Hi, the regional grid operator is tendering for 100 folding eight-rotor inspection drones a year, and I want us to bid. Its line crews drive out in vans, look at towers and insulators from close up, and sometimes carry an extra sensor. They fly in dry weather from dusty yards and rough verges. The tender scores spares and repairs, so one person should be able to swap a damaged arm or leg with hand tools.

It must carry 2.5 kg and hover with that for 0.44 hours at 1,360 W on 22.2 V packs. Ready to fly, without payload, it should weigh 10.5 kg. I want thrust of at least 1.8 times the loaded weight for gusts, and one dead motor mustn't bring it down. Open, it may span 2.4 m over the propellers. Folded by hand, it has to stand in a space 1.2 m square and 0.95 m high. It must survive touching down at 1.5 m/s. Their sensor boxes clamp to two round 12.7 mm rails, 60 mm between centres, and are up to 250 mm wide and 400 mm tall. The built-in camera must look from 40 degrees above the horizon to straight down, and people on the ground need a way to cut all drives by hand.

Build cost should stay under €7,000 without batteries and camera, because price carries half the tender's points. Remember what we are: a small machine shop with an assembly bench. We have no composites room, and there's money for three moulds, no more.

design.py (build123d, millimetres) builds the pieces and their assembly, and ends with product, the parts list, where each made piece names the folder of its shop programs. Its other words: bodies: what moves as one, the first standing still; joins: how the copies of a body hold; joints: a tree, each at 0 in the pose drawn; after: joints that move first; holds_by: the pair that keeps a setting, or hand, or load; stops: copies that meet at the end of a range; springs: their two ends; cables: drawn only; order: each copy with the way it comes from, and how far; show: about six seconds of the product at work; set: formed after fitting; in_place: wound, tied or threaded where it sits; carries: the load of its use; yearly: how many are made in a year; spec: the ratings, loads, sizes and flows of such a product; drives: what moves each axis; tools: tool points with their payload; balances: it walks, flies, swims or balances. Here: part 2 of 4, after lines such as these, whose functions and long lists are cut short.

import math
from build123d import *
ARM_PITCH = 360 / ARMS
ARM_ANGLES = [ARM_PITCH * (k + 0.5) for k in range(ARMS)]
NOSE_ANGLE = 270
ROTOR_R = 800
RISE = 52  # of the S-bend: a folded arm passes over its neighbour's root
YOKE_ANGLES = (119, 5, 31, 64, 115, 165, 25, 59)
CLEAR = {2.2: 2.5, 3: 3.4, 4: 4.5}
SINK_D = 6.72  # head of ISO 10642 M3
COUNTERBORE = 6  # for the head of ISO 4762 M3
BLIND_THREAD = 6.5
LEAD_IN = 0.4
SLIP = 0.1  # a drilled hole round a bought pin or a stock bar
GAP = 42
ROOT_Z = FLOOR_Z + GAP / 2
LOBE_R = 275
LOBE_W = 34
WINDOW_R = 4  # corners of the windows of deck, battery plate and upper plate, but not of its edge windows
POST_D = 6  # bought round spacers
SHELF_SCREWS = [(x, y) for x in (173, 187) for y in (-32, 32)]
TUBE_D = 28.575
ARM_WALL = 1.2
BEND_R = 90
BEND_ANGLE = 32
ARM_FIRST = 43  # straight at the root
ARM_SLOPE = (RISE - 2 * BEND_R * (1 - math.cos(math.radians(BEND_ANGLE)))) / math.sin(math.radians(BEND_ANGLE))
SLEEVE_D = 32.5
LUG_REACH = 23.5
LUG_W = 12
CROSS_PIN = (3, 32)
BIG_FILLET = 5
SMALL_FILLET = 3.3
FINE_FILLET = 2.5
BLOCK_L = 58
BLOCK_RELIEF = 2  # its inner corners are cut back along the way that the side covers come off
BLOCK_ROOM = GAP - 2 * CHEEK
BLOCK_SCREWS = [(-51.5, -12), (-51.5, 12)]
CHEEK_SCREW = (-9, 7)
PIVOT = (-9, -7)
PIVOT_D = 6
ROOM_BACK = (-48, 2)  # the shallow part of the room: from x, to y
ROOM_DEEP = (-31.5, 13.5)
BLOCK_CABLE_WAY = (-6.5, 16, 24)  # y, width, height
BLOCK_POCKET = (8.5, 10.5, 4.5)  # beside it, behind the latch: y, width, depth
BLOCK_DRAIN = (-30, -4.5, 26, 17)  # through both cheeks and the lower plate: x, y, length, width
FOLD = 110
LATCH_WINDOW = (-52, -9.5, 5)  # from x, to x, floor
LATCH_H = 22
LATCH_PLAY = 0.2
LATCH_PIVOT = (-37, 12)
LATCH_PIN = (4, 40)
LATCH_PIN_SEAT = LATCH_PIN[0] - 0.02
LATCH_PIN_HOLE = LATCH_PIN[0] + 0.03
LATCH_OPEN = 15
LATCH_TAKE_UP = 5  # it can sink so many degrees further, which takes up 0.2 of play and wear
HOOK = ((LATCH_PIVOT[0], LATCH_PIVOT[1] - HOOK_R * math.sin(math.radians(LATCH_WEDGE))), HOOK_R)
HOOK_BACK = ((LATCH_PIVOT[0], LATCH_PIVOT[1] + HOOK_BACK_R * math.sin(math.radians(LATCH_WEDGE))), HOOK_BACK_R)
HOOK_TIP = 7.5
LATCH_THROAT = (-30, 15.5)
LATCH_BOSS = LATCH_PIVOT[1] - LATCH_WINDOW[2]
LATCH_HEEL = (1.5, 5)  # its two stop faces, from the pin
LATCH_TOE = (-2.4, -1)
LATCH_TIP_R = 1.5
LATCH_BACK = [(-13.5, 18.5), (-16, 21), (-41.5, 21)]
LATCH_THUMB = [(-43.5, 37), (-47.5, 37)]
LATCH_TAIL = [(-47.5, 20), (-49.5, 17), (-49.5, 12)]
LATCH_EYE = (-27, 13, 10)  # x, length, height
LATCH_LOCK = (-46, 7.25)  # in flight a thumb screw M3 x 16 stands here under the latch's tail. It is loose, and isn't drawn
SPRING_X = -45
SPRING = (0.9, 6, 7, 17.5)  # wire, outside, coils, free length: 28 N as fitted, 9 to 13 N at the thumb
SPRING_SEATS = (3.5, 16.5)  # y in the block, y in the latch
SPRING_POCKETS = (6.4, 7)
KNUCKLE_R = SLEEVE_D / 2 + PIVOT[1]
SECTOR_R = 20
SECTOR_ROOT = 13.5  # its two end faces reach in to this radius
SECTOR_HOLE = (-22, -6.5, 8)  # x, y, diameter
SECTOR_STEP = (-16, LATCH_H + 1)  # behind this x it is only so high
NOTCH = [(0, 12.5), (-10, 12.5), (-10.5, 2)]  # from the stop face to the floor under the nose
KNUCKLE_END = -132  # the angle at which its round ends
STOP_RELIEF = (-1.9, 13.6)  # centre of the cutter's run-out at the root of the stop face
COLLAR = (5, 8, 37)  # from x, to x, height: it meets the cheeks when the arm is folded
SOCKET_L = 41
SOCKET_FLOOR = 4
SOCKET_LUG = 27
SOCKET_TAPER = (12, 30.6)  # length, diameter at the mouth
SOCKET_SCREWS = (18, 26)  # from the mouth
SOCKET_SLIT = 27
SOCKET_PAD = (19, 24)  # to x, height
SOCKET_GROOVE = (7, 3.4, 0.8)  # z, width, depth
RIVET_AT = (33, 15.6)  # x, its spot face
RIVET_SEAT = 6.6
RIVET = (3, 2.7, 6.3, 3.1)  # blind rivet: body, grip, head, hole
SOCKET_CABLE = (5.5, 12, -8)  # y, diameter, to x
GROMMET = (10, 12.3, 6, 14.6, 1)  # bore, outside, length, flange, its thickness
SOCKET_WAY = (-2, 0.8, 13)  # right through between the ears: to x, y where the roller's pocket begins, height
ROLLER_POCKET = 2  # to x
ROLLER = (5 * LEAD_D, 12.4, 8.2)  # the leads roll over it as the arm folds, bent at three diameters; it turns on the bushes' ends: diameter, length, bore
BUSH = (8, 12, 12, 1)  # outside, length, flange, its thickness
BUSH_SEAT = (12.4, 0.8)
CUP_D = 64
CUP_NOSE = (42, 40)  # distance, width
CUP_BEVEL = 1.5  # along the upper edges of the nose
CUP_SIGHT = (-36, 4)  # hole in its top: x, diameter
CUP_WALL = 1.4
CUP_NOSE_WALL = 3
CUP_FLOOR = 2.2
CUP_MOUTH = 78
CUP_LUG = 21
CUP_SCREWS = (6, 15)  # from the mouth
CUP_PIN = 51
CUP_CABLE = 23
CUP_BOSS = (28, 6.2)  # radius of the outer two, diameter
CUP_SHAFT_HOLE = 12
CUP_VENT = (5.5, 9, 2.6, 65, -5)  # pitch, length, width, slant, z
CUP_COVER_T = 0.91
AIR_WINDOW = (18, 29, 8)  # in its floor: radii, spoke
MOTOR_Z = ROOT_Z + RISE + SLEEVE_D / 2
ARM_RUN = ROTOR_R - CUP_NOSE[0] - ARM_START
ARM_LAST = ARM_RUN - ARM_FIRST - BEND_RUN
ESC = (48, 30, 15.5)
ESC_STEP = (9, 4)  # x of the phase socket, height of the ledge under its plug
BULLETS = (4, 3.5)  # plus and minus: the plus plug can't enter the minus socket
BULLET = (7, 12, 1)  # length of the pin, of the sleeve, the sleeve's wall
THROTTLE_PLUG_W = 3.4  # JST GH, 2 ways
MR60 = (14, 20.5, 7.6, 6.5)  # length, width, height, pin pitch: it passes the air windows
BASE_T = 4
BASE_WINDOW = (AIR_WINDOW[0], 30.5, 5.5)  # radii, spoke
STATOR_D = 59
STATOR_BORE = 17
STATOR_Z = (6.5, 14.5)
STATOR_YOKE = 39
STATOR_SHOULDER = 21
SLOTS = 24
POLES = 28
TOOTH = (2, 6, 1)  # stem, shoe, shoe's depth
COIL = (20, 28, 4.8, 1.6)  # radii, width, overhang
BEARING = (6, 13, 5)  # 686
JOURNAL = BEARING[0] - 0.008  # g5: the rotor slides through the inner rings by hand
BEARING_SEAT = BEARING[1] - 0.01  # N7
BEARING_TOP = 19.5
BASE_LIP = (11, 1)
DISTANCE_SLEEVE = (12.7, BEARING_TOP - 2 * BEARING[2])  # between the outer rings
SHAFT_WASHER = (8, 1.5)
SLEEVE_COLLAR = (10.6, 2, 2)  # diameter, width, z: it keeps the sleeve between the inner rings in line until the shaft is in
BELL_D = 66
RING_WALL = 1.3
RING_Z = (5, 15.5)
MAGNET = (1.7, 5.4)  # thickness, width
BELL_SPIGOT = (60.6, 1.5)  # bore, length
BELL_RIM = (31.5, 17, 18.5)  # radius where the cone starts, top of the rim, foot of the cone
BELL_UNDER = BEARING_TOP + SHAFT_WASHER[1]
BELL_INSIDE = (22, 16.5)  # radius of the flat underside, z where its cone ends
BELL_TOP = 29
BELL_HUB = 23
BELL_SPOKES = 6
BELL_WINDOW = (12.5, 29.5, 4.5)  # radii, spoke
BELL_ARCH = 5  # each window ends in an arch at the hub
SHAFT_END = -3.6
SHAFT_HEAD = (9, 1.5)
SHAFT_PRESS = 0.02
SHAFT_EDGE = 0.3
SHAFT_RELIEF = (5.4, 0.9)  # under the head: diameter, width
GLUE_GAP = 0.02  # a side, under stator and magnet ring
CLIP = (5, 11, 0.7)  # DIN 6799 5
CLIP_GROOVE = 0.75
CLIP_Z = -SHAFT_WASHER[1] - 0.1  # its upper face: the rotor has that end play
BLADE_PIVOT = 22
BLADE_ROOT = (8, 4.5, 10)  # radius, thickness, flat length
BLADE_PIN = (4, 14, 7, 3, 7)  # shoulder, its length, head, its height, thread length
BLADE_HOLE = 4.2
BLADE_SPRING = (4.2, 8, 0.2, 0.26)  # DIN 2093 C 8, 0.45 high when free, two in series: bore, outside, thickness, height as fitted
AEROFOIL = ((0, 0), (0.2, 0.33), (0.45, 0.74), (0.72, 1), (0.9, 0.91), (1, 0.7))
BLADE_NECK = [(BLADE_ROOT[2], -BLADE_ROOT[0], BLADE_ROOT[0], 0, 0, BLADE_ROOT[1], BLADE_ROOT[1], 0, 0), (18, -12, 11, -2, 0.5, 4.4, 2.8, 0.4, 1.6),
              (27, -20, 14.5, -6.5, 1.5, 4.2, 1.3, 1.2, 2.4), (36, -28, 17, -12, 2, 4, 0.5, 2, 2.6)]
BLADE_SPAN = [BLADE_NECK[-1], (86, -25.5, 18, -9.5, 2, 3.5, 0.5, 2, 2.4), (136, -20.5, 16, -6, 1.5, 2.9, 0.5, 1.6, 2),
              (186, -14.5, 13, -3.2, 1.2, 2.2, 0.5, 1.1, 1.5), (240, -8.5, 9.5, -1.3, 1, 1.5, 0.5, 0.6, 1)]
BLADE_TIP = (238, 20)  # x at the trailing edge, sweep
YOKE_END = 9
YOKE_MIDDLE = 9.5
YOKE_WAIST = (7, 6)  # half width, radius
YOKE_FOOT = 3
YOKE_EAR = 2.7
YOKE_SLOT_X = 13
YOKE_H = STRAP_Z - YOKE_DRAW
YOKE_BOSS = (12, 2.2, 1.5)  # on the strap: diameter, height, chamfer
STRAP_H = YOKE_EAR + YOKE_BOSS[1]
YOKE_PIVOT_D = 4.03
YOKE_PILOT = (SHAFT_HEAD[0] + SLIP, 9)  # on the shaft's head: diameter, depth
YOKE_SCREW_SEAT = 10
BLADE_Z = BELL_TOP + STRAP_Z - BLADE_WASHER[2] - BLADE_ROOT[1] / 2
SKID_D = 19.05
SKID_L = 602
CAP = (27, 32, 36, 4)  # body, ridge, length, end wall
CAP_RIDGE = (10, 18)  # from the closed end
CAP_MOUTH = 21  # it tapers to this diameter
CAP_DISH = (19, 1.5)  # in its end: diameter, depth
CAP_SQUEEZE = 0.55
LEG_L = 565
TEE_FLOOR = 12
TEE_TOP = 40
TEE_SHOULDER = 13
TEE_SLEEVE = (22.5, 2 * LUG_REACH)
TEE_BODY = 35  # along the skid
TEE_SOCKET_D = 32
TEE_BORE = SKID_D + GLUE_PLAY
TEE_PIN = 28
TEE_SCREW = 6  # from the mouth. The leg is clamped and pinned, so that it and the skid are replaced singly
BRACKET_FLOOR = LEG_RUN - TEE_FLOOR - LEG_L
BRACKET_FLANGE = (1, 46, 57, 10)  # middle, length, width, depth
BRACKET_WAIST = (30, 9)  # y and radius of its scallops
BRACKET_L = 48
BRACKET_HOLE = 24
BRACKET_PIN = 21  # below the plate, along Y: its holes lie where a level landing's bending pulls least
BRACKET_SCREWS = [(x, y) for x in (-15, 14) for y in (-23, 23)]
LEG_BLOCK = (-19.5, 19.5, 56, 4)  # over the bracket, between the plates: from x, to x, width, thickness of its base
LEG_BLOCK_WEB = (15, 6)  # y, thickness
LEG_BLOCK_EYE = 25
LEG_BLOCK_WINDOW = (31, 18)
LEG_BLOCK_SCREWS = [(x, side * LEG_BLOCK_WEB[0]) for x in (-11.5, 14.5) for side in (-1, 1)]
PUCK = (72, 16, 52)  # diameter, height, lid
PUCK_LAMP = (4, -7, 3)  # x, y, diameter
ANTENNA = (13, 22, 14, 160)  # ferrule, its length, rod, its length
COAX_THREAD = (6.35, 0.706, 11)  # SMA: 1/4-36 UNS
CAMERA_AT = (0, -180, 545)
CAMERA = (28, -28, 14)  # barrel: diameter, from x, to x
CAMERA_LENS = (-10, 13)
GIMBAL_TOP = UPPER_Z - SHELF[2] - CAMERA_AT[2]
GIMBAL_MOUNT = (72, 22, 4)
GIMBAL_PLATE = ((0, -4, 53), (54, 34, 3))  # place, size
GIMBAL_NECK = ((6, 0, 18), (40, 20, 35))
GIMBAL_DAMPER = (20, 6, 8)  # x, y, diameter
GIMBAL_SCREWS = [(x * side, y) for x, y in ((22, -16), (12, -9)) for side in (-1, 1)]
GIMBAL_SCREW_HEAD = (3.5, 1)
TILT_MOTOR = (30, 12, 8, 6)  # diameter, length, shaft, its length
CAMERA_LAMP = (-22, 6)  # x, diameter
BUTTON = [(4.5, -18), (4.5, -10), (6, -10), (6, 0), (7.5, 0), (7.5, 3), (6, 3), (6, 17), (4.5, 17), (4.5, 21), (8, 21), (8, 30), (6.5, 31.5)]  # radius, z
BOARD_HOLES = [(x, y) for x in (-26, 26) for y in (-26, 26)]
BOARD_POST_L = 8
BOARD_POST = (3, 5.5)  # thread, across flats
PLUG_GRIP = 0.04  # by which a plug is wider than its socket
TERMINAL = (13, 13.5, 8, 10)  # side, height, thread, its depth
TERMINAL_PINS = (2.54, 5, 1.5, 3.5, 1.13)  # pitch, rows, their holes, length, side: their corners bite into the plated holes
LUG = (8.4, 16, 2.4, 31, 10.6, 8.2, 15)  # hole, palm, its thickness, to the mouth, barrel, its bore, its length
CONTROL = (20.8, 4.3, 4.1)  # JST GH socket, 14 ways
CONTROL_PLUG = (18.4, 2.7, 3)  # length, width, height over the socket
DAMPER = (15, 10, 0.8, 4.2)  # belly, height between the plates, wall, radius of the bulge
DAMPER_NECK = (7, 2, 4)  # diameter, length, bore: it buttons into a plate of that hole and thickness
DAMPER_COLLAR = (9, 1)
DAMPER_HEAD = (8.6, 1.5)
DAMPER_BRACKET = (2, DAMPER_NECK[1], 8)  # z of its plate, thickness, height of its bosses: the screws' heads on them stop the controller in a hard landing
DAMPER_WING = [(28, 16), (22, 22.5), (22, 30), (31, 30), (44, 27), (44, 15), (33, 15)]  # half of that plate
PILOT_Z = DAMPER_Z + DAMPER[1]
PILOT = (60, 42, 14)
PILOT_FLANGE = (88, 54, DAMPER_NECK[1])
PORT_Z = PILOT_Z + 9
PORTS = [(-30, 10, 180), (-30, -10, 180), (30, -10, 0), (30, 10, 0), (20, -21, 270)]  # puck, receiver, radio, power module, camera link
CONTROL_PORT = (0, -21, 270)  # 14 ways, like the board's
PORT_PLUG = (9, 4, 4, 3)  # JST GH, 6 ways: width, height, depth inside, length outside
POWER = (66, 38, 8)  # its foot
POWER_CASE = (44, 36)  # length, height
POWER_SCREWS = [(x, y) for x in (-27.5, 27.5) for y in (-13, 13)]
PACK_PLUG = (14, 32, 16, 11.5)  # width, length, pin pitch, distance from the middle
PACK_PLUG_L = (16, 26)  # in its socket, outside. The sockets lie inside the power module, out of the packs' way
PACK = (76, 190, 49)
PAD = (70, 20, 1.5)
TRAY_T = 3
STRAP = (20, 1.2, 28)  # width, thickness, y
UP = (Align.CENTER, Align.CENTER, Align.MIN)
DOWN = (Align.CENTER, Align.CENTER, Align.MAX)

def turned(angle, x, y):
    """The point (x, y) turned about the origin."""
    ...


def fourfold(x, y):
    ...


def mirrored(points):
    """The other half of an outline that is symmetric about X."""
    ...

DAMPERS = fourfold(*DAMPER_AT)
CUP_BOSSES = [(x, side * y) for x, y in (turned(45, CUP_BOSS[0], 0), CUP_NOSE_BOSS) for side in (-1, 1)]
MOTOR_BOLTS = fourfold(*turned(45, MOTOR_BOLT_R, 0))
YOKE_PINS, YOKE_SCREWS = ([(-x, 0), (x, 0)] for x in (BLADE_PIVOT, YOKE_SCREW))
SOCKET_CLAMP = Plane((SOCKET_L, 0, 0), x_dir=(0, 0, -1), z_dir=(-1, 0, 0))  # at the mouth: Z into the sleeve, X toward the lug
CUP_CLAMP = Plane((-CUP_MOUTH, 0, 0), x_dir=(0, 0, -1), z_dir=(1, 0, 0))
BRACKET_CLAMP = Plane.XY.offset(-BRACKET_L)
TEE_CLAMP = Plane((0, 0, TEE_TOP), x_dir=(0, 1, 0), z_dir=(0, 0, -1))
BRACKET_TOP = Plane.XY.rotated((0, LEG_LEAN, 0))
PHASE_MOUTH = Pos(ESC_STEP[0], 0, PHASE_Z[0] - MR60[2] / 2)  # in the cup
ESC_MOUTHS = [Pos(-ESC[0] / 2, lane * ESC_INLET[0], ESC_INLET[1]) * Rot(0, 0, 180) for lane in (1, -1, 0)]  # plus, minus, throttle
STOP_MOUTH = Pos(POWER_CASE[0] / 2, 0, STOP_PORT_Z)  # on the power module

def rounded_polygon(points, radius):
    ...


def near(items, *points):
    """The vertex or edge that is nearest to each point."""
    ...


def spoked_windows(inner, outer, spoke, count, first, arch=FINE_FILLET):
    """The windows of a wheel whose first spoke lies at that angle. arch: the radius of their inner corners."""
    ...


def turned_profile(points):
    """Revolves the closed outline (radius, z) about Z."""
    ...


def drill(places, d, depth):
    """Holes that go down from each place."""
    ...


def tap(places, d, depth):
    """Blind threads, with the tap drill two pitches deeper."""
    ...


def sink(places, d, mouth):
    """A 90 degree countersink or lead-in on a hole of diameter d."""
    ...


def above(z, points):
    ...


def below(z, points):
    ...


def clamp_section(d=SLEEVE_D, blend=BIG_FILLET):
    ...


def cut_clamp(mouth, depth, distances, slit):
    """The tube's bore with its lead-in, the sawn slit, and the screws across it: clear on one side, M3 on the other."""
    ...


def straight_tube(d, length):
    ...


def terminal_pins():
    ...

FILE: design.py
def make_damper_bracket():
    """Stands on two feet over the board's posts, and carries two of the flight controller's damping balls."""
    under, t, height = DAMPER_BRACKET
    feet, seats = ([(x, y) for x, y in places if x > 0] for places in (BOARD_HOLES, DAMPERS))
    with BuildPart() as bracket:
        with BuildSketch(Plane.XY.offset(under)):
            add(rounded_polygon(DAMPER_WING + mirrored(DAMPER_WING), SMALL_FILLET))
        extrude(amount=t)
        with Locations(*feet):
            Cylinder(POST_D / 2, height, align=UP)
        drill(above(height, feet), CLEAR[3], height)
        drill(above(under + t, seats), DAMPER_NECK[0], t)
    return bracket.part


# ---- Fold joint

def make_hinge_block():
    side = Plane.XZ.offset(LOBE_W / 2)  # the open side
    flank = [(0, LOBE_W / 2), (BLOCK_RELIEF / math.tan(math.radians(ARM_PITCH / 2)) - BLOCK_L, LOBE_W / 2), (-BLOCK_L, LOBE_W / 2 - BLOCK_RELIEF)]
    with BuildPart() as block:
        with BuildSketch():
            Polygon(*flank, *mirrored(flank), align=None)
        extrude(amount=GAP / 2, both=True)
        for start, floor in (ROOM_BACK, ROOM_DEEP):
            with BuildSketch(side):
                with Locations((start + BLOCK_L / 2, 0)):
                    RectangleRounded(BLOCK_L, BLOCK_ROOM, BIG_FILLET)
            extrude(amount=-LOBE_W / 2 - floor, mode=Mode.SUBTRACT)
        chamfer(near(block.edges().filter_by(Axis.Y), (0, 0, BLOCK_ROOM / 2), (0, 0, -BLOCK_ROOM / 2)), LEAD_IN)
        with BuildSketch(Plane.XZ.offset(-LATCH_WINDOW[2])):
            with Locations(((LATCH_WINDOW[0] + LATCH_WINDOW[1]) / 2, 0)):
                RectangleRounded(LATCH_WINDOW[1] - LATCH_WINDOW[0], LATCH_H + 2 * LATCH_PLAY, FINE_FILLET)
        extrude(amount=-LOBE_W, mode=Mode.SUBTRACT)
        drill([Pos(SPRING_X, LATCH_WINDOW[2]) * Rot(-90, 0, 0)], SPRING_POCKETS[0], LATCH_WINDOW[2] - SPRING_SEATS[0])
        with BuildSketch(Plane.YZ.offset(-BLOCK_L)):
            with Locations((BLOCK_CABLE_WAY[0], 0)):
                RectangleRounded(*BLOCK_CABLE_WAY[1:], SMALL_FILLET)
        extrude(amount=BLOCK_L + ROOM_BACK[0] + BIG_FILLET, mode=Mode.SUBTRACT)
        with BuildSketch(Plane.YZ.offset(-BLOCK_L)):
            with Locations((BLOCK_POCKET[0], 0)):
                RectangleRounded(BLOCK_POCKET[1], BLOCK_CABLE_WAY[2], SMALL_FILLET)
        extrude(amount=BLOCK_POCKET[2], mode=Mode.SUBTRACT)
        with BuildSketch():
            with Locations(BLOCK_DRAIN[:2]):
                RectangleRounded(*BLOCK_DRAIN[2:], BIG_FILLET)
        extrude(amount=GAP / 2, both=True, mode=Mode.SUBTRACT)
        tap(above(GAP / 2, BLOCK_SCREWS) + below(-GAP / 2, BLOCK_SCREWS), 3, BLIND_THREAD)
        drill(above(GAP / 2, [CHEEK_SCREW]), 3, GAP)
        drill(above(GAP / 2, [LATCH_LOCK]), 3, (GAP - LATCH_H) / 2)
        drill(above(GAP / 2, [PIVOT]), PIVOT_D, GAP)
        drill(above(GAP / 2, [LATCH_PIVOT]), LATCH_PIN_SEAT, GAP)
        sink(above(GAP / 2, [PIVOT]), PIVOT_D, PIVOT_D + 2 * LEAD_IN)
        sink(above(GAP / 2, [LATCH_PIVOT]), LATCH_PIN_SEAT, LATCH_PIN_SEAT + 2 * LEAD_IN)
    return block.part


def nose_face(face, start, end):
    """Three points along a face of the latch's nose, from one y to another."""
    (x, y), radius = face
    return [(x + math.sqrt(radius ** 2 - (level - y) ** 2), level) for level in (start, (start + end) / 2, end)]


def about_pivot(angle, radius):
    x, y = turned(angle, radius, 0)
    return PIVOT[0] + x, PIVOT[1] + y


def sector_face(face, fold):
    """Three points, from root to rim, along the end of the sector that meets this face of the nose when the arm is folded so far."""
    (x, y), radius = face
    span, toward = math.dist((x, y), PIVOT), math.atan2(y - PIVOT[1], x - PIVOT[0])
    return [about_pivot(fold + math.degrees(toward - math.acos((span ** 2 + r ** 2 - radius ** 2) / (2 * span * r))), r)
            for r in (SECTOR_ROOT, (SECTOR_ROOT + SECTOR_R) / 2, SECTOR_R)]


def make_latch():
    """Shut, it rests on its wedge. Open, its toe lies on the floor of the block's window; without an arm, its heel does."""
    x, y = LATCH_PIVOT
    sole = [turned(-LATCH_OPEN, along, -LATCH_BOSS) for along in LATCH_TOE] + [turned(LATCH_TAKE_UP, along, -LATCH_BOSS) for along in LATCH_HEEL]
    hook, back = nose_face(HOOK, LATCH_THROAT[1], HOOK_TIP), nose_face(HOOK_BACK, HOOK_TIP, LATCH_THROAT[1])
    with BuildPart() as latch:
        with BuildSketch() as outline:
            with BuildLine():
                Polyline(back[-1], *LATCH_BACK, *LATCH_THUMB, *LATCH_TAIL, *[(x + dx, y + dy) for dx, dy in sole], LATCH_THROAT, hook[0])
                ThreePointArc(*hook)
                Line(hook[-1], back[0])
                ThreePointArc(*back)
            make_face()
            fillet(near(outline.vertices(), LATCH_THROAT, LATCH_BACK[-1], LATCH_TAIL[0]), SMALL_FILLET)
            fillet(near(outline.vertices(), hook[0]), FINE_FILLET)
            fillet(near(outline.vertices(), *LATCH_THUMB), LATCH_TIP_R)
        extrude(amount=LATCH_H / 2, both=True)
        drill([(x, y, LATCH_H / 2)], LATCH_PIN_HOLE, LATCH_H)
        drill([Pos(SPRING_X, SPRING_SEATS[1]) * Rot(-90, 0, 0)], SPRING_POCKETS[1], SPRING_SEATS[1])
        with BuildSketch(Plane.XZ):
            with Locations((LATCH_EYE[0], 0)):
                RectangleRounded(*LATCH_EYE[1:], FINE_FILLET)
        extrude(amount=-LOBE_W, mode=Mode.SUBTRACT)
    return latch.part


def make_latch_spring():
    with BuildPart() as spring:
        Cylinder(SPRING[1] / 2, SPRING_SEATS[1] - SPRING_SEATS[0], align=UP)
        Cylinder(SPRING[1] / 2 - SPRING[0], SPRING_SEATS[1] - SPRING_SEATS[0], align=UP, mode=Mode.SUBTRACT)
    return spring.part


def make_arm_socket():
    r = SLEEVE_D / 2
    spread, folded, heel = sector_face(HOOK, 0), sector_face(HOOK_BACK, FOLD), about_pivot(KNUCKLE_END, KNUCKLE_R)
    with BuildPart() as socket:
        with BuildSketch() as knuckle:
            with BuildLine():
                Polyline((PIVOT[0], -r), (COLLAR[0], -r), (COLLAR[0], r), (0, r), *NOTCH, spread[0])
                ThreePointArc(*spread)
                RadiusArc(spread[-1], folded[-1], -SECTOR_R)
                ThreePointArc(*folded[::-1])
                Line(folded[0], heel)
                RadiusArc(heel, (PIVOT[0], -r), -KNUCKLE_R)
            make_face()
            fillet(near(knuckle.vertices(), NOTCH[-1], spread[0], heel), FINE_FILLET)
            with Locations(SECTOR_HOLE[:2]):
                Circle(SECTOR_HOLE[2] / 2, mode=Mode.SUBTRACT)
            with Locations(STOP_RELIEF):
                Circle(FINE_FILLET, mode=Mode.SUBTRACT)
        extrude(amount=r, both=True)
        with Locations(*above(SECTOR_STEP[1] / 2, [(SECTOR_STEP[0], 0)]), *below(-SECTOR_STEP[1] / 2, [(SECTOR_STEP[0], 0)])):
            Box(SECTOR_R, 4 * SECTOR_R, r, align=(Align.MAX, Align.CENTER, Align.MIN), mode=Mode.SUBTRACT)
        with Locations((COLLAR[0], 0, 0)):
            Box(COLLAR[1] - COLLAR[0], SLEEVE_D, COLLAR[2], align=(Align.MIN, Align.CENTER, Align.CENTER))
        extrude(SOCKET_CLAMP.offset(SOCKET_L - COLLAR[1]) * clamp_section(), COLLAR[1] - SOCKET_LUG)
        with BuildSketch(Plane.YZ.offset(COLLAR[1])) as pad:
            Circle(r)
            Rectangle(r, SOCKET_PAD[1], align=(Align.MAX, Align.CENTER))
            fillet(near(pad.vertices(), *[(-math.sqrt(r ** 2 - SOCKET_PAD[1] ** 2 / 4), side * SOCKET_PAD[1] / 2) for side in (-1, 1)]), BIG_FILLET)
        extrude(amount=SOCKET_PAD[0] - COLLAR[1])
        with BuildSketch(Plane.XZ.offset(r)):
            with Locations(*[(SOCKET_PAD[0], side * SOCKET_GROOVE[0]) for side in (-1, 1)]):
                SlotOverall(2 * (SOCKET_PAD[0] - COLLAR[1]), SOCKET_GROOVE[1])
        extrude(amount=-SOCKET_GROOVE[2], mode=Mode.SUBTRACT)
        with Locations(SOCKET_CLAMP):
            Cone(SOCKET_TAPER[1] / 2, r, SOCKET_TAPER[0], align=UP)
            with Locations((0, 0, SOCKET_TAPER[0])):
                Cylinder(r, SOCKET_L - SOCKET_TAPER[0] - SOCKET_LUG, align=UP)
        cut_clamp(SOCKET_CLAMP, SOCKET_L - SOCKET_FLOOR, SOCKET_SCREWS, SOCKET_SLIT)
        drill([Pos(SOCKET_L, SOCKET_CABLE[0]) * Rot(0, 90, 0)], SOCKET_CABLE[1], SOCKET_L - SOCKET_CABLE[2])
        for end, reach in ((SOCKET_WAY[0], -SLEEVE_D), (ROLLER_POCKET, SLEEVE_D)):
            with BuildSketch(Plane.XZ.offset(-SOCKET_WAY[1])):
                with Locations((end - SOCKET_L / 2, 0)):
                    RectangleRounded(SOCKET_L, SOCKET_WAY[2], SMALL_FILLET)
            extrude(amount=reach, mode=Mode.SUBTRACT)
        drill(above(r, [PIVOT]), BUSH[0], SLEEVE_D)
        drill(above(r, [PIVOT]) + below(-r, [PIVOT]), *BUSH_SEAT)
        sink(above(r - BUSH_SEAT[1], [PIVOT]) + below(BUSH_SEAT[1] - r, [PIVOT]), BUSH[0], BUSH[0] + 2 * LEAD_IN)
        drill([(RIVET_AT[0], 0, r)], RIVET_SEAT, r - RIVET_AT[1])
        drill([(RIVET_AT[0], 0, r)], RIVET[3], r)
    return socket.part


def make_lead_roller():
    d, length, bore = ROLLER
    with BuildPart() as roller:
        Cylinder(d / 2, length)
        chamfer(roller.edges().filter_by(GeomType.CIRCLE), LEAD_IN)
        Cylinder(bore / 2, length, mode=Mode.SUBTRACT)
    return roller.part


def arm_path():
    """The centre line of the arm tube, in XZ, from its root."""
    with BuildLine(Plane.XZ) as path:
        root = Line((0, 0), (ARM_FIRST, 0))
        up = JernArc(root @ 1, root % 1, BEND_R, BEND_ANGLE)
        slope = Line(up @ 1, up @ 1 + (up % 1) * ARM_SLOPE)
        level = JernArc(slope @ 1, slope % 1, BEND_R, -BEND_ANGLE)
        Line(level @ 1, level @ 1 + Vector(ARM_LAST, 0))
    return path.wire()


def make_arm_tube():
    with BuildPart() as tube:
        with BuildSketch(Plane.YZ):
            Circle(TUBE_D / 2)
            Circle(TUBE_D / 2 - ARM_WALL, mode=Mode.SUBTRACT)
        sweep(path=arm_path())
        drill([(RIVET_AT[0] - SOCKET_FLOOR, 0, TUBE_D)], RIVET[3], TUBE_D)
        drill([Pos(ARM_RUN + CUP_NOSE[0] - CUP_PIN, TUBE_D, RISE) * Rot(-90, 0, 0)], CROSS_PIN[0], 2 * TUBE_D)
    return tube.part


# ---- Motor cup and motor

def cup_flank(wall=0.0, nose_wall=0.0):
    """Where a flank of the nose leaves the circle, and its corner."""
    r, x, y = CUP_D / 2 - wall, nose_wall - CUP_NOSE[0], CUP_NOSE[1] / 2 - wall + 0.25 * (nose_wall - wall)
    return turned(math.degrees(math.atan2(y, x) - math.acos(r / math.hypot(x, y))), r, 0), (x, y)


def cup_outline(wall=0.0, nose_wall=0.0):
    """A circle drawn out to a flat nose."""
    flank = cup_flank(wall, nose_wall)
    with BuildSketch() as outline:
        with BuildLine():
            Polyline(*flank, *mirrored(flank))
            ThreePointArc(mirrored(flank)[-1], (CUP_D / 2 - wall, 0), flank[0])
        make_face()
    return outline.sketch


def make_motor_cup():
    r = SLEEVE_D / 2
    with BuildPart() as cup:
        extrude(cup_outline(), r, both=True)
        for start, end in (cup_flank(), mirrored(cup_flank())):
            with Locations(Pos(*start, r) * Rot(0, 0, math.degrees(math.atan2(end[1] - start[1], end[0] - start[0]))) * Rot(45, 0, 0)):
                Box(2 * CUP_D, CUP_BEVEL * math.sqrt(2), CUP_BEVEL * math.sqrt(2), mode=Mode.SUBTRACT)
        extrude(CUP_CLAMP * clamp_section(), CUP_MOUTH - CUP_NOSE[0])
        with Locations((CUP_LUG - CUP_MOUTH, 0, -r)):
            Box(CUP_MOUTH, SLEEVE_D, r, align=(Align.MIN, Align.CENTER, Align.MAX), mode=Mode.SUBTRACT)
        with BuildSketch(Plane.XY.offset(-r)) as room:
            add(cup_outline(CUP_WALL, CUP_NOSE_WALL))
            with Locations(*CUP_BOSSES):
                Circle(CUP_BOSS[1] / 2, mode=Mode.SUBTRACT)
            offset(amount=-SMALL_FILLET)
            offset(amount=SMALL_FILLET)
        extrude(amount=SLEEVE_D - CUP_FLOOR, mode=Mode.SUBTRACT)
        extrude(Pos(0, 0, r) * spoked_windows(*AIR_WINDOW, 4, 45), CUP_FLOOR, dir=(0, 0, -1), mode=Mode.SUBTRACT)
        drill([(0, 0, r)], CUP_SHAFT_HOLE, CUP_FLOOR)
        drill([(CUP_SIGHT[0], 0, r)], CUP_SIGHT[1], CUP_FLOOR)
        drill(above(r, MOTOR_BOLTS), CLEAR[3], CUP_FLOOR)
        tap(below(-r, CUP_BOSSES), 3, BLIND_THREAD)
        cut_clamp(CUP_CLAMP, CUP_MOUTH - CUP_NOSE[0], CUP_SCREWS, CUP_SCREWS[1])
        drill([Pos(-CUP_NOSE[0], 0, 0) * Rot(0, -90, 0)], CUP_CABLE, 2 * CUP_NOSE_WALL)
        drill([Pos(-CUP_PIN, r) * Rot(-90, 0, 0)], CROSS_PIN[0], SLEEVE_D)
        with BuildSketch(Plane.XZ):
            with Locations(*[(k * CUP_VENT[0], CUP_VENT[4]) for k in (-1, 0, 1)]):
                SlotOverall(*CUP_VENT[1:3], rotation=CUP_VENT[3])
        extrude(amount=CUP_D, both=True, mode=Mode.SUBTRACT)
    return cup.part


def make_cup_cover():
    with BuildPart() as cover:
        with BuildSketch() as outline:
            add(cup_outline())
            fillet(outline.vertices().group_by(Axis.X)[0], 2)
            with Locations(*CUP_BOSSES):
                Circle(CLEAR[3] / 2, mode=Mode.SUBTRACT)
        extrude(amount=CUP_COVER_T)
    return cover.part


def base_profile():
    seat, top = STATOR_BORE / 2 - GLUE_GAP, BEARING_TOP + BASE_LIP[1]
    return [(BEARING_SEAT / 2 + LEAD_IN, 0), (CUP_D / 2, 0), (CUP_D / 2, BASE_T), (STATOR_SHOULDER / 2, BASE_T), (STATOR_SHOULDER / 2, STATOR_Z[0]), (seat, STATOR_Z[0]),
            (seat, top - LEAD_IN), (seat - LEAD_IN, top), (BASE_LIP[0] / 2, top), (BASE_LIP[0] / 2, BEARING_TOP), (BEARING_SEAT / 2, BEARING_TOP), (BEARING_SEAT / 2, LEAD_IN)]


def make_motor_base():
    with BuildPart() as base:
        turned_profile(base_profile())
        extrude(spoked_windows(*BASE_WINDOW, 4, 45), BASE_T, dir=(0, 0, 1), mode=Mode.SUBTRACT)
        drill(above(BASE_T, MOTOR_BOLTS), 3, BASE_T)
    return base.part


def bell_profile():
    bore, spigot, foot = BEARING[0] / 2, BELL_D / 2 - RING_WALL - GLUE_GAP, RING_Z[1] - BELL_SPIGOT[1]
    return [(bore, BELL_TOP), (BELL_HUB / 2, BELL_TOP), (BELL_RIM[0], BELL_RIM[2]), (BELL_D / 2, BELL_RIM[1]), (BELL_D / 2, RING_Z[1]), (spigot, RING_Z[1]),
            (spigot, foot + SHAFT_EDGE), (spigot - SHAFT_EDGE, foot), (BELL_SPIGOT[0] / 2, foot), (BELL_SPIGOT[0] / 2, BELL_INSIDE[1]), (BELL_INSIDE[0], BELL_UNDER), (bore, BELL_UNDER)]


def make_motor_bell():
    with BuildPart() as bell:
        turned_profile(bell_profile())
        extrude(spoked_windows(*BELL_WINDOW, BELL_SPOKES, 30, BELL_ARCH), BELL_TOP, dir=(0, 0, 1), mode=Mode.SUBTRACT)
        drill(above(BELL_TOP, YOKE_SCREWS), 3, BELL_TOP - BELL_UNDER)
        sink([(0, 0, BELL_TOP)], BEARING[0], BEARING[0] + 2 * LEAD_IN)
    return bell.part


def make_motor_shaft():
    r, groove, head, top = JOURNAL / 2, CLIP_Z, SHAFT_HEAD[0] / 2, BELL_TOP + SHAFT_HEAD[1]
    seat, neck, relief = (BEARING[0] + SHAFT_PRESS) / 2, SHAFT_RELIEF[0] / 2, BELL_TOP - SHAFT_RELIEF[1]
    with BuildPart() as shaft:
        turned_profile([(0, SHAFT_END), (r - SHAFT_EDGE, SHAFT_END), (r, SHAFT_END + SHAFT_EDGE), (r, groove - CLIP_GROOVE), (CLIP[0] / 2, groove - CLIP_GROOVE), (CLIP[0] / 2, groove),
                        (r, groove), (r, BELL_UNDER), (seat, BELL_UNDER), (seat, relief), (neck, relief), (neck, BELL_TOP),
                        (head, BELL_TOP), (head, top - SHAFT_EDGE), (head - SHAFT_EDGE, top), (0, top)])
    return shaft.part


def ring(bore, outside, height):
    with BuildPart() as part:
        Cylinder(outside / 2, height, align=UP)
        Cylinder(bore / 2, height, align=UP, mode=Mode.SUBTRACT)
    return part.part


def make_bearing_sleeve():
    return ring(BASE_LIP[0], *DISTANCE_SLEEVE)


def make_shaft_sleeve():
    length = DISTANCE_SLEEVE[1]
    with BuildPart() as sleeve:
        Cylinder(SHAFT_WASHER[0] / 2, length, align=UP)
        with Locations((0, 0, SLEEVE_COLLAR[2])):
            Cylinder(SLEEVE_COLLAR[0] / 2, SLEEVE_COLLAR[1], align=UP)
        drill([(0, 0, length)], BEARING[0] + SLIP, length)
        sink([(0, 0, length)], BEARING[0] + SLIP, BEARING[0] + SLIP + 2 * SHAFT_EDGE)
    return sleeve.part


def make_shaft_washer():
    return ring(BEARING[0] + SLIP, *SHAFT_WASHER)

def make_stator_core():
    with BuildPart() as core:
        with BuildSketch(Plane.XY.offset(STATOR_Z[0])):
            Circle(STATOR_YOKE / 2)
            with PolarLocations(STATOR_D / 4, SLOTS):
                Rectangle(STATOR_D / 2, TOOTH[0])
            with PolarLocations(STATOR_D / 2, SLOTS):
                Rectangle(2 * TOOTH[2], TOOTH[1])
            Circle(STATOR_D / 2, mode=Mode.INTERSECT)
            Circle(STATOR_BORE / 2, mode=Mode.SUBTRACT)
        extrude(amount=STATOR_Z[1] - STATOR_Z[0])
    return core.part


def make_stator_winding():
    stack = STATOR_Z[1] - STATOR_Z[0]
    with BuildPart(mode=Mode.PRIVATE) as coil:
        with BuildSketch(Plane.YZ.offset(COIL[0])):
            with Locations((0, STATOR_Z[0] + stack / 2)):
                RectangleRounded(COIL[2], stack + 2 * COIL[3], 2)
                Rectangle(TOOTH[0], stack, mode=Mode.SUBTRACT)
        extrude(amount=COIL[1] - COIL[0])
    with BuildPart() as winding:
        with PolarLocations(0, SLOTS):
            add(coil.part)
        with Locations((0, 0, STATOR_Z[0] - COIL[3] - 0.3)):  # the links between the coils
            add(ring(2 * COIL[0] + 2, 2 * COIL[0] + 8, 1))
    return winding.part


def make_magnet_ring():
    bore = BELL_D / 2 - RING_WALL
    with BuildPart() as rotor:
        with Locations((0, 0, RING_Z[0])):
            add(ring(2 * bore, BELL_D, RING_Z[1] - RING_Z[0]))
        with BuildSketch(Plane.XY.offset(STATOR_Z[0] - 0.7)):
            with PolarLocations(bore, POLES):
                with Locations((-MAGNET[0], 0)):
                    Rectangle(MAGNET[0] + 0.5, MAGNET[1], align=(Align.MIN, Align.CENTER))
        extrude(amount=STATOR_Z[1] - STATOR_Z[0])
    return rotor.part


# ---- Propeller

def yoke_outline():
    waist, radius = YOKE_WAIST
    with BuildSketch() as outline:
        with Locations(*YOKE_PINS):
            Circle(YOKE_END)
        Polygon((-BLADE_PIVOT, -waist), (-YOKE_SLOT_X + 2, -waist), (0, -YOKE_MIDDLE), (YOKE_SLOT_X - 2, -waist), (BLADE_PIVOT, -waist),
                (BLADE_PIVOT, waist), (YOKE_SLOT_X - 2, waist), (0, YOKE_MIDDLE), (-YOKE_SLOT_X + 2, waist), (-BLADE_PIVOT, waist), align=None)
        fillet(outline.vertices().filter_by(lambda v: YOKE_SLOT_X < abs(v.X) < BLADE_PIVOT), radius)
        fillet(outline.vertices().filter_by(lambda v: abs(v.X) < YOKE_SLOT_X - 1), radius)
    return outline.sketch


def make_propeller_yoke():
    """A block on the bell, with an ear under each blade."""
    with BuildPart() as yoke:
        extrude(yoke_outline(), YOKE_H)
        for side in (0, 180):
            for z, height in ((0, YOKE_FOOT), (YOKE_FOOT + YOKE_EAR, YOKE_H)):
                with Locations(Rot(0, 0, side) * Pos(YOKE_SLOT_X, 0, z)):
                    Box(BLADE_PIVOT, BLADE_PIVOT, height, align=(Align.MIN, Align.CENTER, Align.MIN), mode=Mode.SUBTRACT)
        drill(above(YOKE_H, YOKE_SCREWS), CLEAR[3], YOKE_H)
        drill(above(YOKE_H, YOKE_SCREWS), COUNTERBORE, YOKE_H - YOKE_SCREW_SEAT)
        drill(above(YOKE_H, YOKE_PINS), YOKE_PIVOT_D, YOKE_H)
        drill(below(0, [(0, 0)]), *YOKE_PILOT)
    return yoke.part


def make_yoke_strap():
    """Lies over both blades, and ties their pins together. The yoke's screws go in through it."""
    with BuildPart() as strap:
        extrude(yoke_outline(), YOKE_EAR)
        with Locations(*YOKE_PINS):
            Cylinder(YOKE_BOSS[0] / 2, STRAP_H, align=UP)
        chamfer(strap.edges().group_by(Axis.Z)[-1], YOKE_BOSS[2])
        drill(above(STRAP_H, YOKE_SCREWS), COUNTERBORE, STRAP_H)
        drill(above(STRAP_H, YOKE_PINS), YOKE_PIVOT_D, STRAP_H)
    return strap.part


def blade_line(row, side):
    """Points across the blade, from the trailing edge to where the nose begins: its upper face (1), middle (0) or lower face (-1)."""
    x, y0, y1, z0, z1, thick, edge, camber, nose = row
    shape = [(u * (1 - nose / (y1 - y0)), full) for u, full in AEROFOIL]
    return [Vector(x, y0 + u * (y1 - y0), z0 + u * (z1 - z0) + 4 * camber * u * (1 - u) + side * (edge + full * (thick - edge)) / 2) for u, full in shape]


def blade_section(row):
    """The nose runs smoothly from the upper face round to the lower one; at the root it is flat."""
    nose = row[-1]
    with BuildLine(mode=Mode.PRIVATE):
        upper, lower = Spline(*blade_line(row, 1)), Spline(*blade_line(row, -1))
        handles = [face @ 1 + (face % 1) * (4 * nose / 3 / (face % 1).Y) for face in (upper, lower) if nose]
        leading, trailing = Bezier(upper @ 1, *handles, lower @ 1), Line(lower @ 0, upper @ 0)
    return Face(Wire([upper, leading, lower, trailing]))


def make_blade_ccw():
    """Turns anticlockwise: it points along +X from its pivot and leads with +Y."""
    r, thick, flat = BLADE_ROOT
    with BuildPart() as blade:
        with BuildSketch():
            Circle(r)
            Rectangle(flat, 2 * r, align=(Align.MIN, Align.CENTER))
            Circle(BLADE_HOLE / 2, mode=Mode.SUBTRACT)
        extrude(amount=thick / 2, both=True)
        loft([blade_section(row) for row in BLADE_NECK])
        loft([blade_section(row) for row in BLADE_SPAN])
        with Locations(Pos(BLADE_TIP[0], BLADE_SPAN[-1][1]) * Rot(0, 0, BLADE_TIP[1])):
            Box(30, 60, 30, align=(Align.MIN, Align.CENTER, Align.CENTER), mode=Mode.SUBTRACT)
    return blade.part


def make_blade_cw():
    with BuildPart() as blade:
        add(make_blade_ccw())
        mirror(about=Plane.XZ, mode=Mode.REPLACE)
    return blade.part


# ---- Legs. Bracket, tube and tee have the leg's axis as Z

def make_leg_bracket():
    middle, length, width, depth = BRACKET_FLANGE
    with BuildPart() as bracket:
        with BuildSketch(Plane.XY.offset(-depth)):
            with Locations((middle, 0)):
                RectangleRounded(length, width, BIG_FILLET)
            with Locations((0, -BRACKET_WAIST[0]), (0, BRACKET_WAIST[0])):
                Circle(BRACKET_WAIST[1], mode=Mode.SUBTRACT)
        extrude(amount=2 * depth)
        extrude(BRACKET_CLAMP * clamp_section(), BRACKET_L - depth)
        split(bisect_by=BRACKET_TOP, keep=Keep.BOTTOM)
        cut_clamp(BRACKET_CLAMP, BRACKET_L - BRACKET_FLOOR, CUP_SCREWS, CUP_SCREWS[1])
        drill([(0, 0, depth)], BRACKET_HOLE, 2 * depth)
        drill([Location(BRACKET_TOP) * Pos(x, y) for x, y in BRACKET_SCREWS], 4, 2 * depth)
        drill([Pos(0, SLEEVE_D / 2, -BRACKET_PIN) * Rot(-90, 0, 0)], CROSS_PIN[0], SLEEVE_D)
    return bracket.part


def make_leg_block():
    """Two webs, each screwed twice to the upper plate, hand the leg's moment to both plates as a pull and a push."""
    (start, end, width, base), (y, web) = LEG_BLOCK, LEG_BLOCK_WEB
    with BuildPart() as block:
        with BuildSketch():
            with Locations(((start + end) / 2, 0)):
                RectangleRounded(end - start, width, FINE_FILLET)
                SlotOverall(*LEG_BLOCK_WINDOW, mode=Mode.SUBTRACT)
        extrude(amount=base)
        with Locations((start, y), (start, -y)):
            Box(end - start, web, GAP, align=(Align.MIN, Align.CENTER, Align.MIN))
        drill([Pos((start + end) / 2, width / 2, GAP / 2) * Rot(-90, 0, 0)], LEG_BLOCK_EYE, width)
        drill(above(base, BRACKET_SCREWS), CLEAR[4], base)
        tap(above(GAP, LEG_BLOCK_SCREWS), 3, BLIND_THREAD)
    return block.part


def make_leg_tube():
    with BuildPart() as tube:
        add(straight_tube(TUBE_D, LEG_L))
        drill([Pos(TUBE_D, 0, TEE_PIN - TEE_FLOOR) * Rot(0, 90, 0)], CROSS_PIN[0], 2 * TUBE_D)
        drill([Pos(0, TUBE_D, LEG_L + BRACKET_FLOOR - BRACKET_PIN) * Rot(-90, 0, 0)], CROSS_PIN[0], 2 * TUBE_D)
    return tube.part


def make_skid_tee():
    r, s = SLEEVE_D / 2, TEE_SLEEVE[0] / 2
    touch = turned(math.degrees(math.atan2(TEE_SHOULDER, r) - math.acos(s / math.hypot(r, TEE_SHOULDER))), s, 0)
    ends = [Pos(0, side * TEE_SLEEVE[1] / 2) * Rot(-90 * side, 0, 0) for side in (-1, 1)]
    with BuildPart() as tee:
        with BuildSketch(Plane.XZ):
            with BuildLine():
                Polyline(touch, (r, TEE_SHOULDER), (-r, TEE_SHOULDER), (-touch[0], touch[1]))
                ThreePointArc((-touch[0], touch[1]), (0, -s), touch)
            make_face()
        extrude(amount=TEE_BODY / 2, both=True)
        Cylinder(s, TEE_SLEEVE[1], rotation=(90, 0, 0))
        extrude(TEE_CLAMP * clamp_section(TEE_SOCKET_D, SMALL_FILLET), TEE_TOP - TEE_SHOULDER)
        with BuildSketch(Plane.XZ) as heel:
            Circle(s)
            Rectangle(LUG_W, TEE_SHOULDER, align=(Align.CENTER, Align.MIN))
            fillet(near(heel.vertices(), *[(side * LUG_W / 2, math.sqrt(s ** 2 - LUG_W ** 2 / 4)) for side in (-1, 1)]), SMALL_FILLET)
        extrude(amount=-LUG_REACH)
        drill(ends[:1], TEE_BORE, TEE_SLEEVE[1])
        sink(ends, TEE_BORE, TEE_BORE + 2 * LEAD_IN)
        cut_clamp(TEE_CLAMP, TEE_TOP - TEE_FLOOR, [TEE_SCREW], TEE_SCREW)
        drill([Pos(r, 0, TEE_PIN) * Rot(0, 90, 0)], CROSS_PIN[0], SLEEVE_D)
    return tee.part


def make_skid_tube():
    return straight_tube(SKID_D, SKID_L)


def make_skid_cap():
    """Its closed end is at Z = 0."""
    body, ridge, length, end = CAP
    bore, rim, dish = (SKID_D - CAP_SQUEEZE) / 2, CAP_DISH[0] / 2, CAP_DISH[1]
    with BuildPart() as cap:
        turned_profile([(0, dish), (rim - dish, dish), (rim, 0), (body / 2 - 1.5, 0), (body / 2, 1.5), (body / 2, CAP_RIDGE[0] - 1), (ridge / 2, CAP_RIDGE[0]), (ridge / 2, CAP_RIDGE[1]),
                        (body / 2, CAP_RIDGE[1] + 1), (CAP_MOUTH / 2, length), (bore + 0.5, length), (bore, length - 1), (bore, end), (0, end)])
    return cap.part


# ---- Standard parts

def screw(d, length, head):
    """head: the outline of the head from the shank outward and up, as (radius, z)."""
    top = head[-1][1]
    with BuildPart() as part:
        turned_profile([(0, -length), (0.38 * d, -length), (d / 2, 0.12 * d - length), *head, (0, top)])
        with BuildSketch(Plane.XY.offset(top)):
            RegularPolygon(d / 3, 6, major_radius=False)
        extrude(amount=-0.36 * d, mode=Mode.SUBTRACT)
    return part.part


def make_sunk_screw(length):  # ISO 10642 M3
    return screw(3, length, [(1.5, 1.5 - SINK_D / 2), (SINK_D / 2, 0)])


def make_button_screw(d, length):  # ISO 7380
    r = {3: 5.7, 4: 7.6, 8: 14}[d] / 2
    return screw(d, length, [(d / 2, 0), (r, 0), (r, 0.08 * d), (0.85 * r, 0.33 * d), (0.47 * r, 0.55 * d)])


def make_cap_screw(length):  # ISO 4762 M3
    return screw(3, length, [(1.5, 0), (2.75, 0), (2.75, 2.7), (2.45, 3)])


def make_tapping_screw():  # 2.2 x 9.5
    return screw(2.2, 9.5, [(1.1, 0), (2.1, 0), (2.1, 1), (1.4, 1.8)])


def make_thumb_screw():  # M3 x 8
    return screw(3, 8, [(1.5, 0), (3, 0), (3, 2), (4.5, 2), (4.5, 5), (3.8, 5.7)])


def make_set_screw():  # ISO 4026 M3 x 4
    with BuildPart() as part:
        turned_profile([(0, -4), (1.15, -4), (1.5, -3.65), (1.5, 0), (0, 0)])
        with BuildSketch():
            RegularPolygon(0.75, 6, major_radius=False)
        extrude(amount=-1.5, mode=Mode.SUBTRACT)
    return part.part


def make_blade_screw():
    d, length, head, height, thread = BLADE_PIN
    return screw(3, length + thread, [(1.5, -length), (d / 2, -length), (d / 2, 0), (head / 2, 0), (head / 2, height - 0.8), (head / 2 - 0.8, height)])


def make_nut(d, flats, height, collar=0.0):
    with BuildPart() as nut:
        with BuildSketch():
            RegularPolygon(flats / 2, 6, major_radius=False)
        extrude(amount=height)
        if collar:
            Cylinder(0.47 * flats, height + collar, align=UP)
        Cylinder(d / 2, height + collar, align=UP, mode=Mode.SUBTRACT)
    return nut.part


def make_disc_spring():
    bore, outside, t, height = BLADE_SPRING
    with BuildPart() as spring:
        turned_profile([(bore / 2, height - t), (outside / 2, 0), (outside / 2, t), (bore / 2, height)])
    return spring.part


def make_cable_lug():
    """Its palm lies on Z = 0, and the wire leaves along +X."""
    hole, palm, t, end, barrel, bore, length = LUG
    with BuildPart() as lug:
        with BuildSketch():
            Circle(palm / 2)
            Rectangle(palm / 2 + 0.2, palm, align=(Align.MIN, Align.CENTER))
            Circle(hole / 2, mode=Mode.SUBTRACT)
        extrude(amount=t)
        for x, width, height, corner in ((palm / 2, palm, t, 0.5), (end - length, barrel, barrel, barrel / 2 - 0.1)):
            with BuildSketch(Plane.YZ.offset(x)):
                with Locations((0, height / 2)):
                    RectangleRounded(width, height, corner)
        loft()
        with Locations(Pos(end, 0, barrel / 2) * Rot(0, 90, 0)):
            Cylinder(barrel / 2, length, align=DOWN)
            Cylinder(bore / 2, length, align=DOWN, mode=Mode.SUBTRACT)
    return lug.part


def make_board_post():
    d, flats = BOARD_POST
    with BuildPart() as post:
        Cylinder(0.59 * flats, BOARD_POST_L, align=UP)
        chamfer(post.edges().filter_by(GeomType.CIRCLE), 0.08 * flats)
        with BuildSketch():
            RegularPolygon(flats / 2, 6, major_radius=False, rotation=30)
        extrude(amount=BOARD_POST_L, mode=Mode.INTERSECT)
        drill([(0, 0, BOARD_POST_L)], d, BOARD_POST_L)
    return post.part


def make_dowel():  # ISO 8734
    with BuildPart() as pin:
        Cylinder(LATCH_PIN[0] / 2, LATCH_PIN[1], align=UP)
        chamfer(pin.edges().filter_by(GeomType.CIRCLE), LEAD_IN)
    return pin.part


def make_cross_pin():  # coiled spring pin, about its middle
    with BuildPart() as pin:
        Cylinder(CROSS_PIN[0] / 2, CROSS_PIN[1])
        chamfer(pin.edges().filter_by(GeomType.CIRCLE), 0.25)
        Cylinder(CROSS_PIN[0] / 2 - 0.6, CROSS_PIN[1], mode=Mode.SUBTRACT)
    return pin.part


def make_rivet():  # as set
    d, grip, head = RIVET[:3]
    with BuildPart() as rivet:
        turned_profile([(0, 0.4), (1, 0.4), (1, 1.3), (2, 1.1), (head / 2, 0.45), (head / 2, 0), (d / 2, 0), (d / 2, -grip), (0.7 * d, -grip - 0.6), (0.7 * d, -grip - 1.6), (d / 2, -grip - d), (0, -grip - d - 1)])
    return rivet.part


def make_fold_bush():
    outside, length, flange, t = BUSH
    with BuildPart() as bush:
        turned_profile([(PIVOT_D / 2 + 0.015, t - length), (outside / 2 - 0.3, t - length), (outside / 2, t - length + 0.5), (outside / 2, 0), (flange / 2, 0), (flange / 2, t), (PIVOT_D / 2 + 0.015, t)])
    return bush.part


def make_grommet():
    bore, outside, length, flange, t = GROMMET
    with BuildPart() as grommet:
        turned_profile([(bore / 2, -t), (flange / 2, -t), (flange / 2, 0), (outside / 2, 0), (outside / 2, length), (bore / 2, length)])
    return grommet.part


def make_shaft_clip():
    with BuildPart() as clip:
        with BuildSketch():
            Circle(CLIP[1] / 2)
            Circle(CLIP[0] / 2, mode=Mode.SUBTRACT)
            Polygon((0, -2.05), (CLIP[1], -2.05), (CLIP[1], 2.05), (0, 2.05), align=None, mode=Mode.SUBTRACT)
        extrude(amount=CLIP[2])
    return clip.part


def make_damper():
    """Z = 0 is the upper face of the plate that it stands in."""
    (belly, height, wall, bulge), (neck, grip, bore), (collar, collar_h), (head, head_h) = DAMPER, DAMPER_NECK, DAMPER_COLLAR, DAMPER_HEAD
    end = [(collar / 2, collar_h), (collar / 2, 0), (neck / 2, 0), (neck / 2, -grip), (head / 2, -grip), (head / 2, -grip - head_h / 3), (neck / 2 - 0.3, -grip - head_h), (0, -grip - head_h)]
    with BuildPart() as damper:
        with BuildSketch(Plane.XZ):
            Polygon(*end[::-1], *[(r, height - z) for r, z in end], align=None)
            with Locations((belly / 2 - bulge, height / 2)):
                Circle(bulge)
                Circle(bulge - wall, mode=Mode.SUBTRACT)
                Rectangle(belly, 2 * (bulge - wall), align=(Align.MAX, Align.CENTER), mode=Mode.SUBTRACT)
            Rectangle(bore, 4 * height, mode=Mode.SUBTRACT)
        revolve(axis=Axis.Z)
    return damper.part


# ---- Bought units

def case(length, width, height, radius=1.5):
    with BuildPart() as box:
        Box(length, width, height, align=UP)
        fillet(box.edges().filter_by(Axis.Z), radius)
    return box.part


def make_speed_controller():
    """In the cup's coordinates. Supply and throttle plug into its inner end, the motor into the step at its outer end."""
    floor = -SLEEVE_D / 2
    with BuildPart() as esc:
        with Locations((0, 0, floor)):
            add(case(*ESC, 2))
        with Locations((ESC_STEP[0], 0, floor + ESC_STEP[1])):
            Box(*ESC, align=(Align.MIN, Align.CENTER, Align.MIN), mode=Mode.SUBTRACT)
        with Locations(*[(-7, y, floor + ESC[2]) for y in (-10, -5, 0, 5, 10)]):  # between its fins
            Box(18, 2.5, 3, align=DOWN, mode=Mode.SUBTRACT)
        cut_socket(PHASE_MOUTH, *MR60[:3])
        for mouth, d in zip(ESC_MOUTHS, BULLETS):
            drill([mouth * Rot(0, 90, 0)], d, BULLET[0])
        cut_port(ESC_MOUTHS[2], THROTTLE_PLUG_W)
    return esc.part


def make_bullet_plug(d):
    pin, sleeve, wall = BULLET
    with BuildPart() as plug:
        with Locations(Rot(0, 90, 0)):
            Cylinder((d + PLUG_GRIP) / 2, pin, align=DOWN)
            Cylinder(d / 2 + wall, sleeve, align=UP)
    return plug.part


def cut_port(mouth, width=PORT_PLUG[0]):
    """The socket of a JST GH plug; X of the mouth points out of it."""
    extrude(mouth * (Plane.YZ * keyed_nose(width, PORT_PLUG[1])), PORT_PLUG[2], both=True, mode=Mode.SUBTRACT)


def cut_socket(mouth, length, width, height):
    extrude(mouth * (Plane.YZ * Pos(0, height / 2) * keyed_nose(width - 2, height - 2)), -0.45 * length, mode=Mode.SUBTRACT)


def port_place(x, y, angle):
    return Pos(x, y, PORT_Z - PILOT_Z) * Rot(0, 0, angle)


def make_flight_controller():
    with BuildPart() as pilot:
        add(case(*PILOT_FLANGE, 5))
        add(case(*PILOT, 3))
        drill(above(PILOT_FLANGE[2], DAMPERS), DAMPER_NECK[0], PILOT_FLANGE[2])
        for port in PORTS:
            cut_port(port_place(*port))
        extrude(port_place(*CONTROL_PORT) * (Plane.YZ * keyed_nose(*CONTROL_PLUG[:2])), CONTROL_PLUG[2], both=True, mode=Mode.SUBTRACT)
    return pilot.part


def make_port_plug(width=PORT_PLUG[0]):
    with BuildPart() as plug:
        extrude(Plane.YZ.offset(-PORT_PLUG[2]) * keyed_nose(width + PLUG_GRIP, PORT_PLUG[1]), PORT_PLUG[2] + PORT_PLUG[3])
    return plug.part


def keyed_nose(width, height):
    """The section of a polarised plug: two of its corners are cut."""
    with BuildSketch() as nose:
        Rectangle(width, height)
        chamfer(nose.vertices().group_by(Axis.X)[0], min(width, height) / 4)
    return nose.sketch


def board_socket(length, width, height):
    """Its mouth is at X = 0 and looks to +X."""
    with BuildPart() as socket:
        Box(length, width, height, align=(Align.MAX, Align.CENTER, Align.MIN))
        cut_socket(Pos(), length, width, height)
    return socket.part


def board_plug(length, width, height, grip):
    with BuildPart() as plug:
        Box(grip, width, height, align=(Align.MIN, Align.CENTER, Align.MIN))
        extrude(Plane.YZ * Pos(0, height / 2) * keyed_nose(width - 2 + PLUG_GRIP, height - 2), -0.45 * length)
    return plug.part


def make_control_socket():
    with BuildPart() as socket:
        Box(*CONTROL, align=UP)
        extrude(Pos(0, 0, CONTROL[2]) * keyed_nose(*CONTROL_PLUG[:2]), -CONTROL_PLUG[2], mode=Mode.SUBTRACT)
    return socket.part


def make_control_plug():
    with BuildPart() as plug:
        extrude(keyed_nose(CONTROL_PLUG[0] + PLUG_GRIP, CONTROL_PLUG[1]), CONTROL_PLUG[2], both=True)
    return plug.part


def make_power_terminal():
    side, height, d, depth = TERMINAL
    with BuildPart() as terminal:
        add(case(side, side, height, 0.5))
        drill([(0, 0, height)], d, depth)
        with terminal_pins():
            Box(TERMINAL_PINS[4], TERMINAL_PINS[4], TERMINAL_PINS[3], align=DOWN)
    return terminal.part


def make_power_module():
    with BuildPart() as module:
        add(case(*POWER, 3))
        add(case(POWER_CASE[0], POWER[1], POWER_CASE[1], 1))
        for side in (-1, 1):
            extrude(Pos(side * PACK_PLUG[3], 0) * keyed_nose(PACK_PLUG[0] - 2, PACK_PLUG[1] - 2), PACK_PLUG_L[0], mode=Mode.SUBTRACT)
        cut_port(STOP_MOUTH)
        drill(below(0, POWER_SCREWS), 3, 6)
    return module.part


def make_pack_plug():
    with BuildPart() as plug:
        Box(*PACK_PLUG[:2], PACK_PLUG_L[1], align=DOWN)
        extrude(keyed_nose(PACK_PLUG[0] - 2 + PLUG_GRIP, PACK_PLUG[1] - 2), PACK_PLUG_L[0])
    return plug.part


def unit_with_port(size, mouth):
    with BuildPart() as unit:
        add(case(*size))
        cut_port(mouth)
    return unit.part


def make_pack():
    with BuildPart() as pack:
        Box(*PACK, align=UP)
        fillet(pack.edges().filter_by(Axis.Y), 3)
    return pack.part


def make_pack_strap():
    """A loop round one pack and the plate under it. It stays in the plate's slots, and closes on the pack's outer side."""
    height = PACK[2] + PAD[2] + TRAY_T
    with BuildPart() as strap:
        with BuildSketch(Plane.XZ):
            with Locations((0, PACK[2] - height / 2)):
                RectangleRounded(PACK[0] + 2 * STRAP[1], height + 2 * STRAP[1], STRAP[1] + 1)
                RectangleRounded(PACK[0], height, 1, mode=Mode.SUBTRACT)
        extrude(amount=STRAP[0] / 2, both=True)
    return strap.part


def make_puck():
    r, h, lid = PUCK[0] / 2, PUCK[1], PUCK[2] / 2
    with BuildPart() as puck:
        turned_profile([(0, 0), (r - 6, 0), (r, 4), (r, h - 7), (r - 3, h - 3), (lid + 0.6, h - 0.6), (lid + 0.6, h - 2), (lid - 0.6, h - 2), (lid - 0.6, h), (0, h)])
        fillet(puck.edges().filter_by(GeomType.CIRCLE).filter_by(lambda e: e.radius > r - 4), 3)
        drill([(*PUCK_LAMP[:2], h)], PUCK_LAMP[2], 0.5)
    return puck.part


def make_button():
    with BuildPart() as button:
        turned_profile([(0, BUTTON[0][1]), *BUTTON, (0, BUTTON[-1][1])])
    return button.part


def make_antenna_socket():
    """A right-angled bulkhead jack: its flange lies on Z = 0."""
    with BuildPart() as jack:
        Cylinder(COAX_THREAD[0] / 2, COAX_THREAD[2], align=DOWN)
        add(case(8, 8, 8, 1))
    return jack.part


def make_antenna_ferrule():
    with BuildPart() as ferrule:
        Cylinder(ANTENNA[0] / 2, ANTENNA[1], align=DOWN)
        drill([(0, 0, 0)], COAX_THREAD[0], 7)
    return ferrule.part


def make_antenna_rod():
    with BuildPart() as rod:
        with Locations((0, 0, -ANTENNA[1])):
            Cylinder(ANTENNA[2] / 2, ANTENNA[3], align=DOWN)
        fillet(rod.edges().group_by(Axis.Z)[0], 3)
    return rod.part


def make_gimbal():
    """The fixed part of the camera: damped plates, neck and tilt motor, about the tilt axis X."""
    shelf = [turned(NOSE_ANGLE, x, y) for x, y in SHELF_SCREWS]
    under, plate, (d, length, shaft, shaft_l) = GIMBAL_TOP - GIMBAL_MOUNT[2], GIMBAL_PLATE[0][2] + GIMBAL_PLATE[1][2], TILT_MOTOR
    with BuildPart() as gimbal:
        for place, size in (((0, 0, under), GIMBAL_MOUNT), GIMBAL_PLATE, GIMBAL_NECK):
            with Locations(place):
                add(case(*size, WINDOW_R))
        drill(above(GIMBAL_TOP, [(x, y - CAMERA_AT[1]) for x, y in shelf]), 3, GIMBAL_MOUNT[2])
        with Locations(*above(plate, fourfold(*GIMBAL_DAMPER[:2]))):
            Cylinder(GIMBAL_DAMPER[2] / 2, under - plate, align=UP)
        with Locations(*above(plate, GIMBAL_SCREWS)):
            Cylinder(GIMBAL_SCREW_HEAD[0] / 2, GIMBAL_SCREW_HEAD[1], align=UP)
        with Locations((CAMERA[2] + 0.5 + length / 2, 0, 0)):
            Cylinder(d / 2, length, rotation=(0, 90, 0))
            Box(length - 1, GIMBAL_NECK[1][1] - 2, GIMBAL_NECK[0][2] + 2, align=UP)
        with Locations(Pos(CAMERA[2] - shaft_l, 0, 0) * Rot(0, 90, 0)):
            Cylinder(shaft / 2, length, align=UP)
    return gimbal.part


def make_camera():
    d, start, end = CAMERA
    with BuildPart() as camera:
        with Locations(((start + end) / 2, 0, 0)):
            Cylinder(d / 2, end - start, rotation=(0, 90, 0))
        fillet(camera.edges().filter_by(GeomType.CIRCLE).sort_by(Axis.X)[0], 5)
        with Locations(Pos(CAMERA_LENS[0], 0, 0) * Rot(90, 0, 0)):
            Cylinder(CAMERA_LENS[1] / 2 + 1.5, d / 2 + 2, align=UP)
        drill([Pos(CAMERA_LENS[0], -d / 2 - 2, 0) * Rot(90, 0, 0)], CAMERA_LENS[1] - 3, 2)
        drill([Pos(CAMERA_LAMP[0], -d / 2, 0) * Rot(90, 0, 0)], CAMERA_LAMP[1], 2)
        drill([Pos(end, 0, 0) * Rot(0, 90, 0)], TILT_MOTOR[2] + SLIP, TILT_MOTOR[3] + SLIP)
    return camera.part


def make_lens():
    with BuildPart() as lens:
        Cylinder(CAMERA_LENS[1] / 2 - 1.55, 1.5, align=UP)
    return lens.part


# ---- Places

LOBES = [Rot(0, 0, a) for a in ARM_ANGLES]
JOINTS = [lobe * Pos(LOBE_R, 0, ROOT_Z) for lobe in LOBES]
CUPS = [lobe * Pos(ROTOR_R, 0, ROOT_Z + RISE) for lobe in LOBES]
MOTORS = [lobe * Pos(ROTOR_R, 0, MOTOR_Z) for lobe in LOBES]
ROTORS = [motor * Rot(0, 0, yoke - a) for motor, yoke, a in zip(MOTORS, YOKE_ANGLES, ARM_ANGLES)]
BLADE_PINS = [[rotor * Rot(0, 0, side) * Pos(BLADE_PIVOT, 0, BLADE_Z) for side in (0, 180)] for rotor in ROTORS]
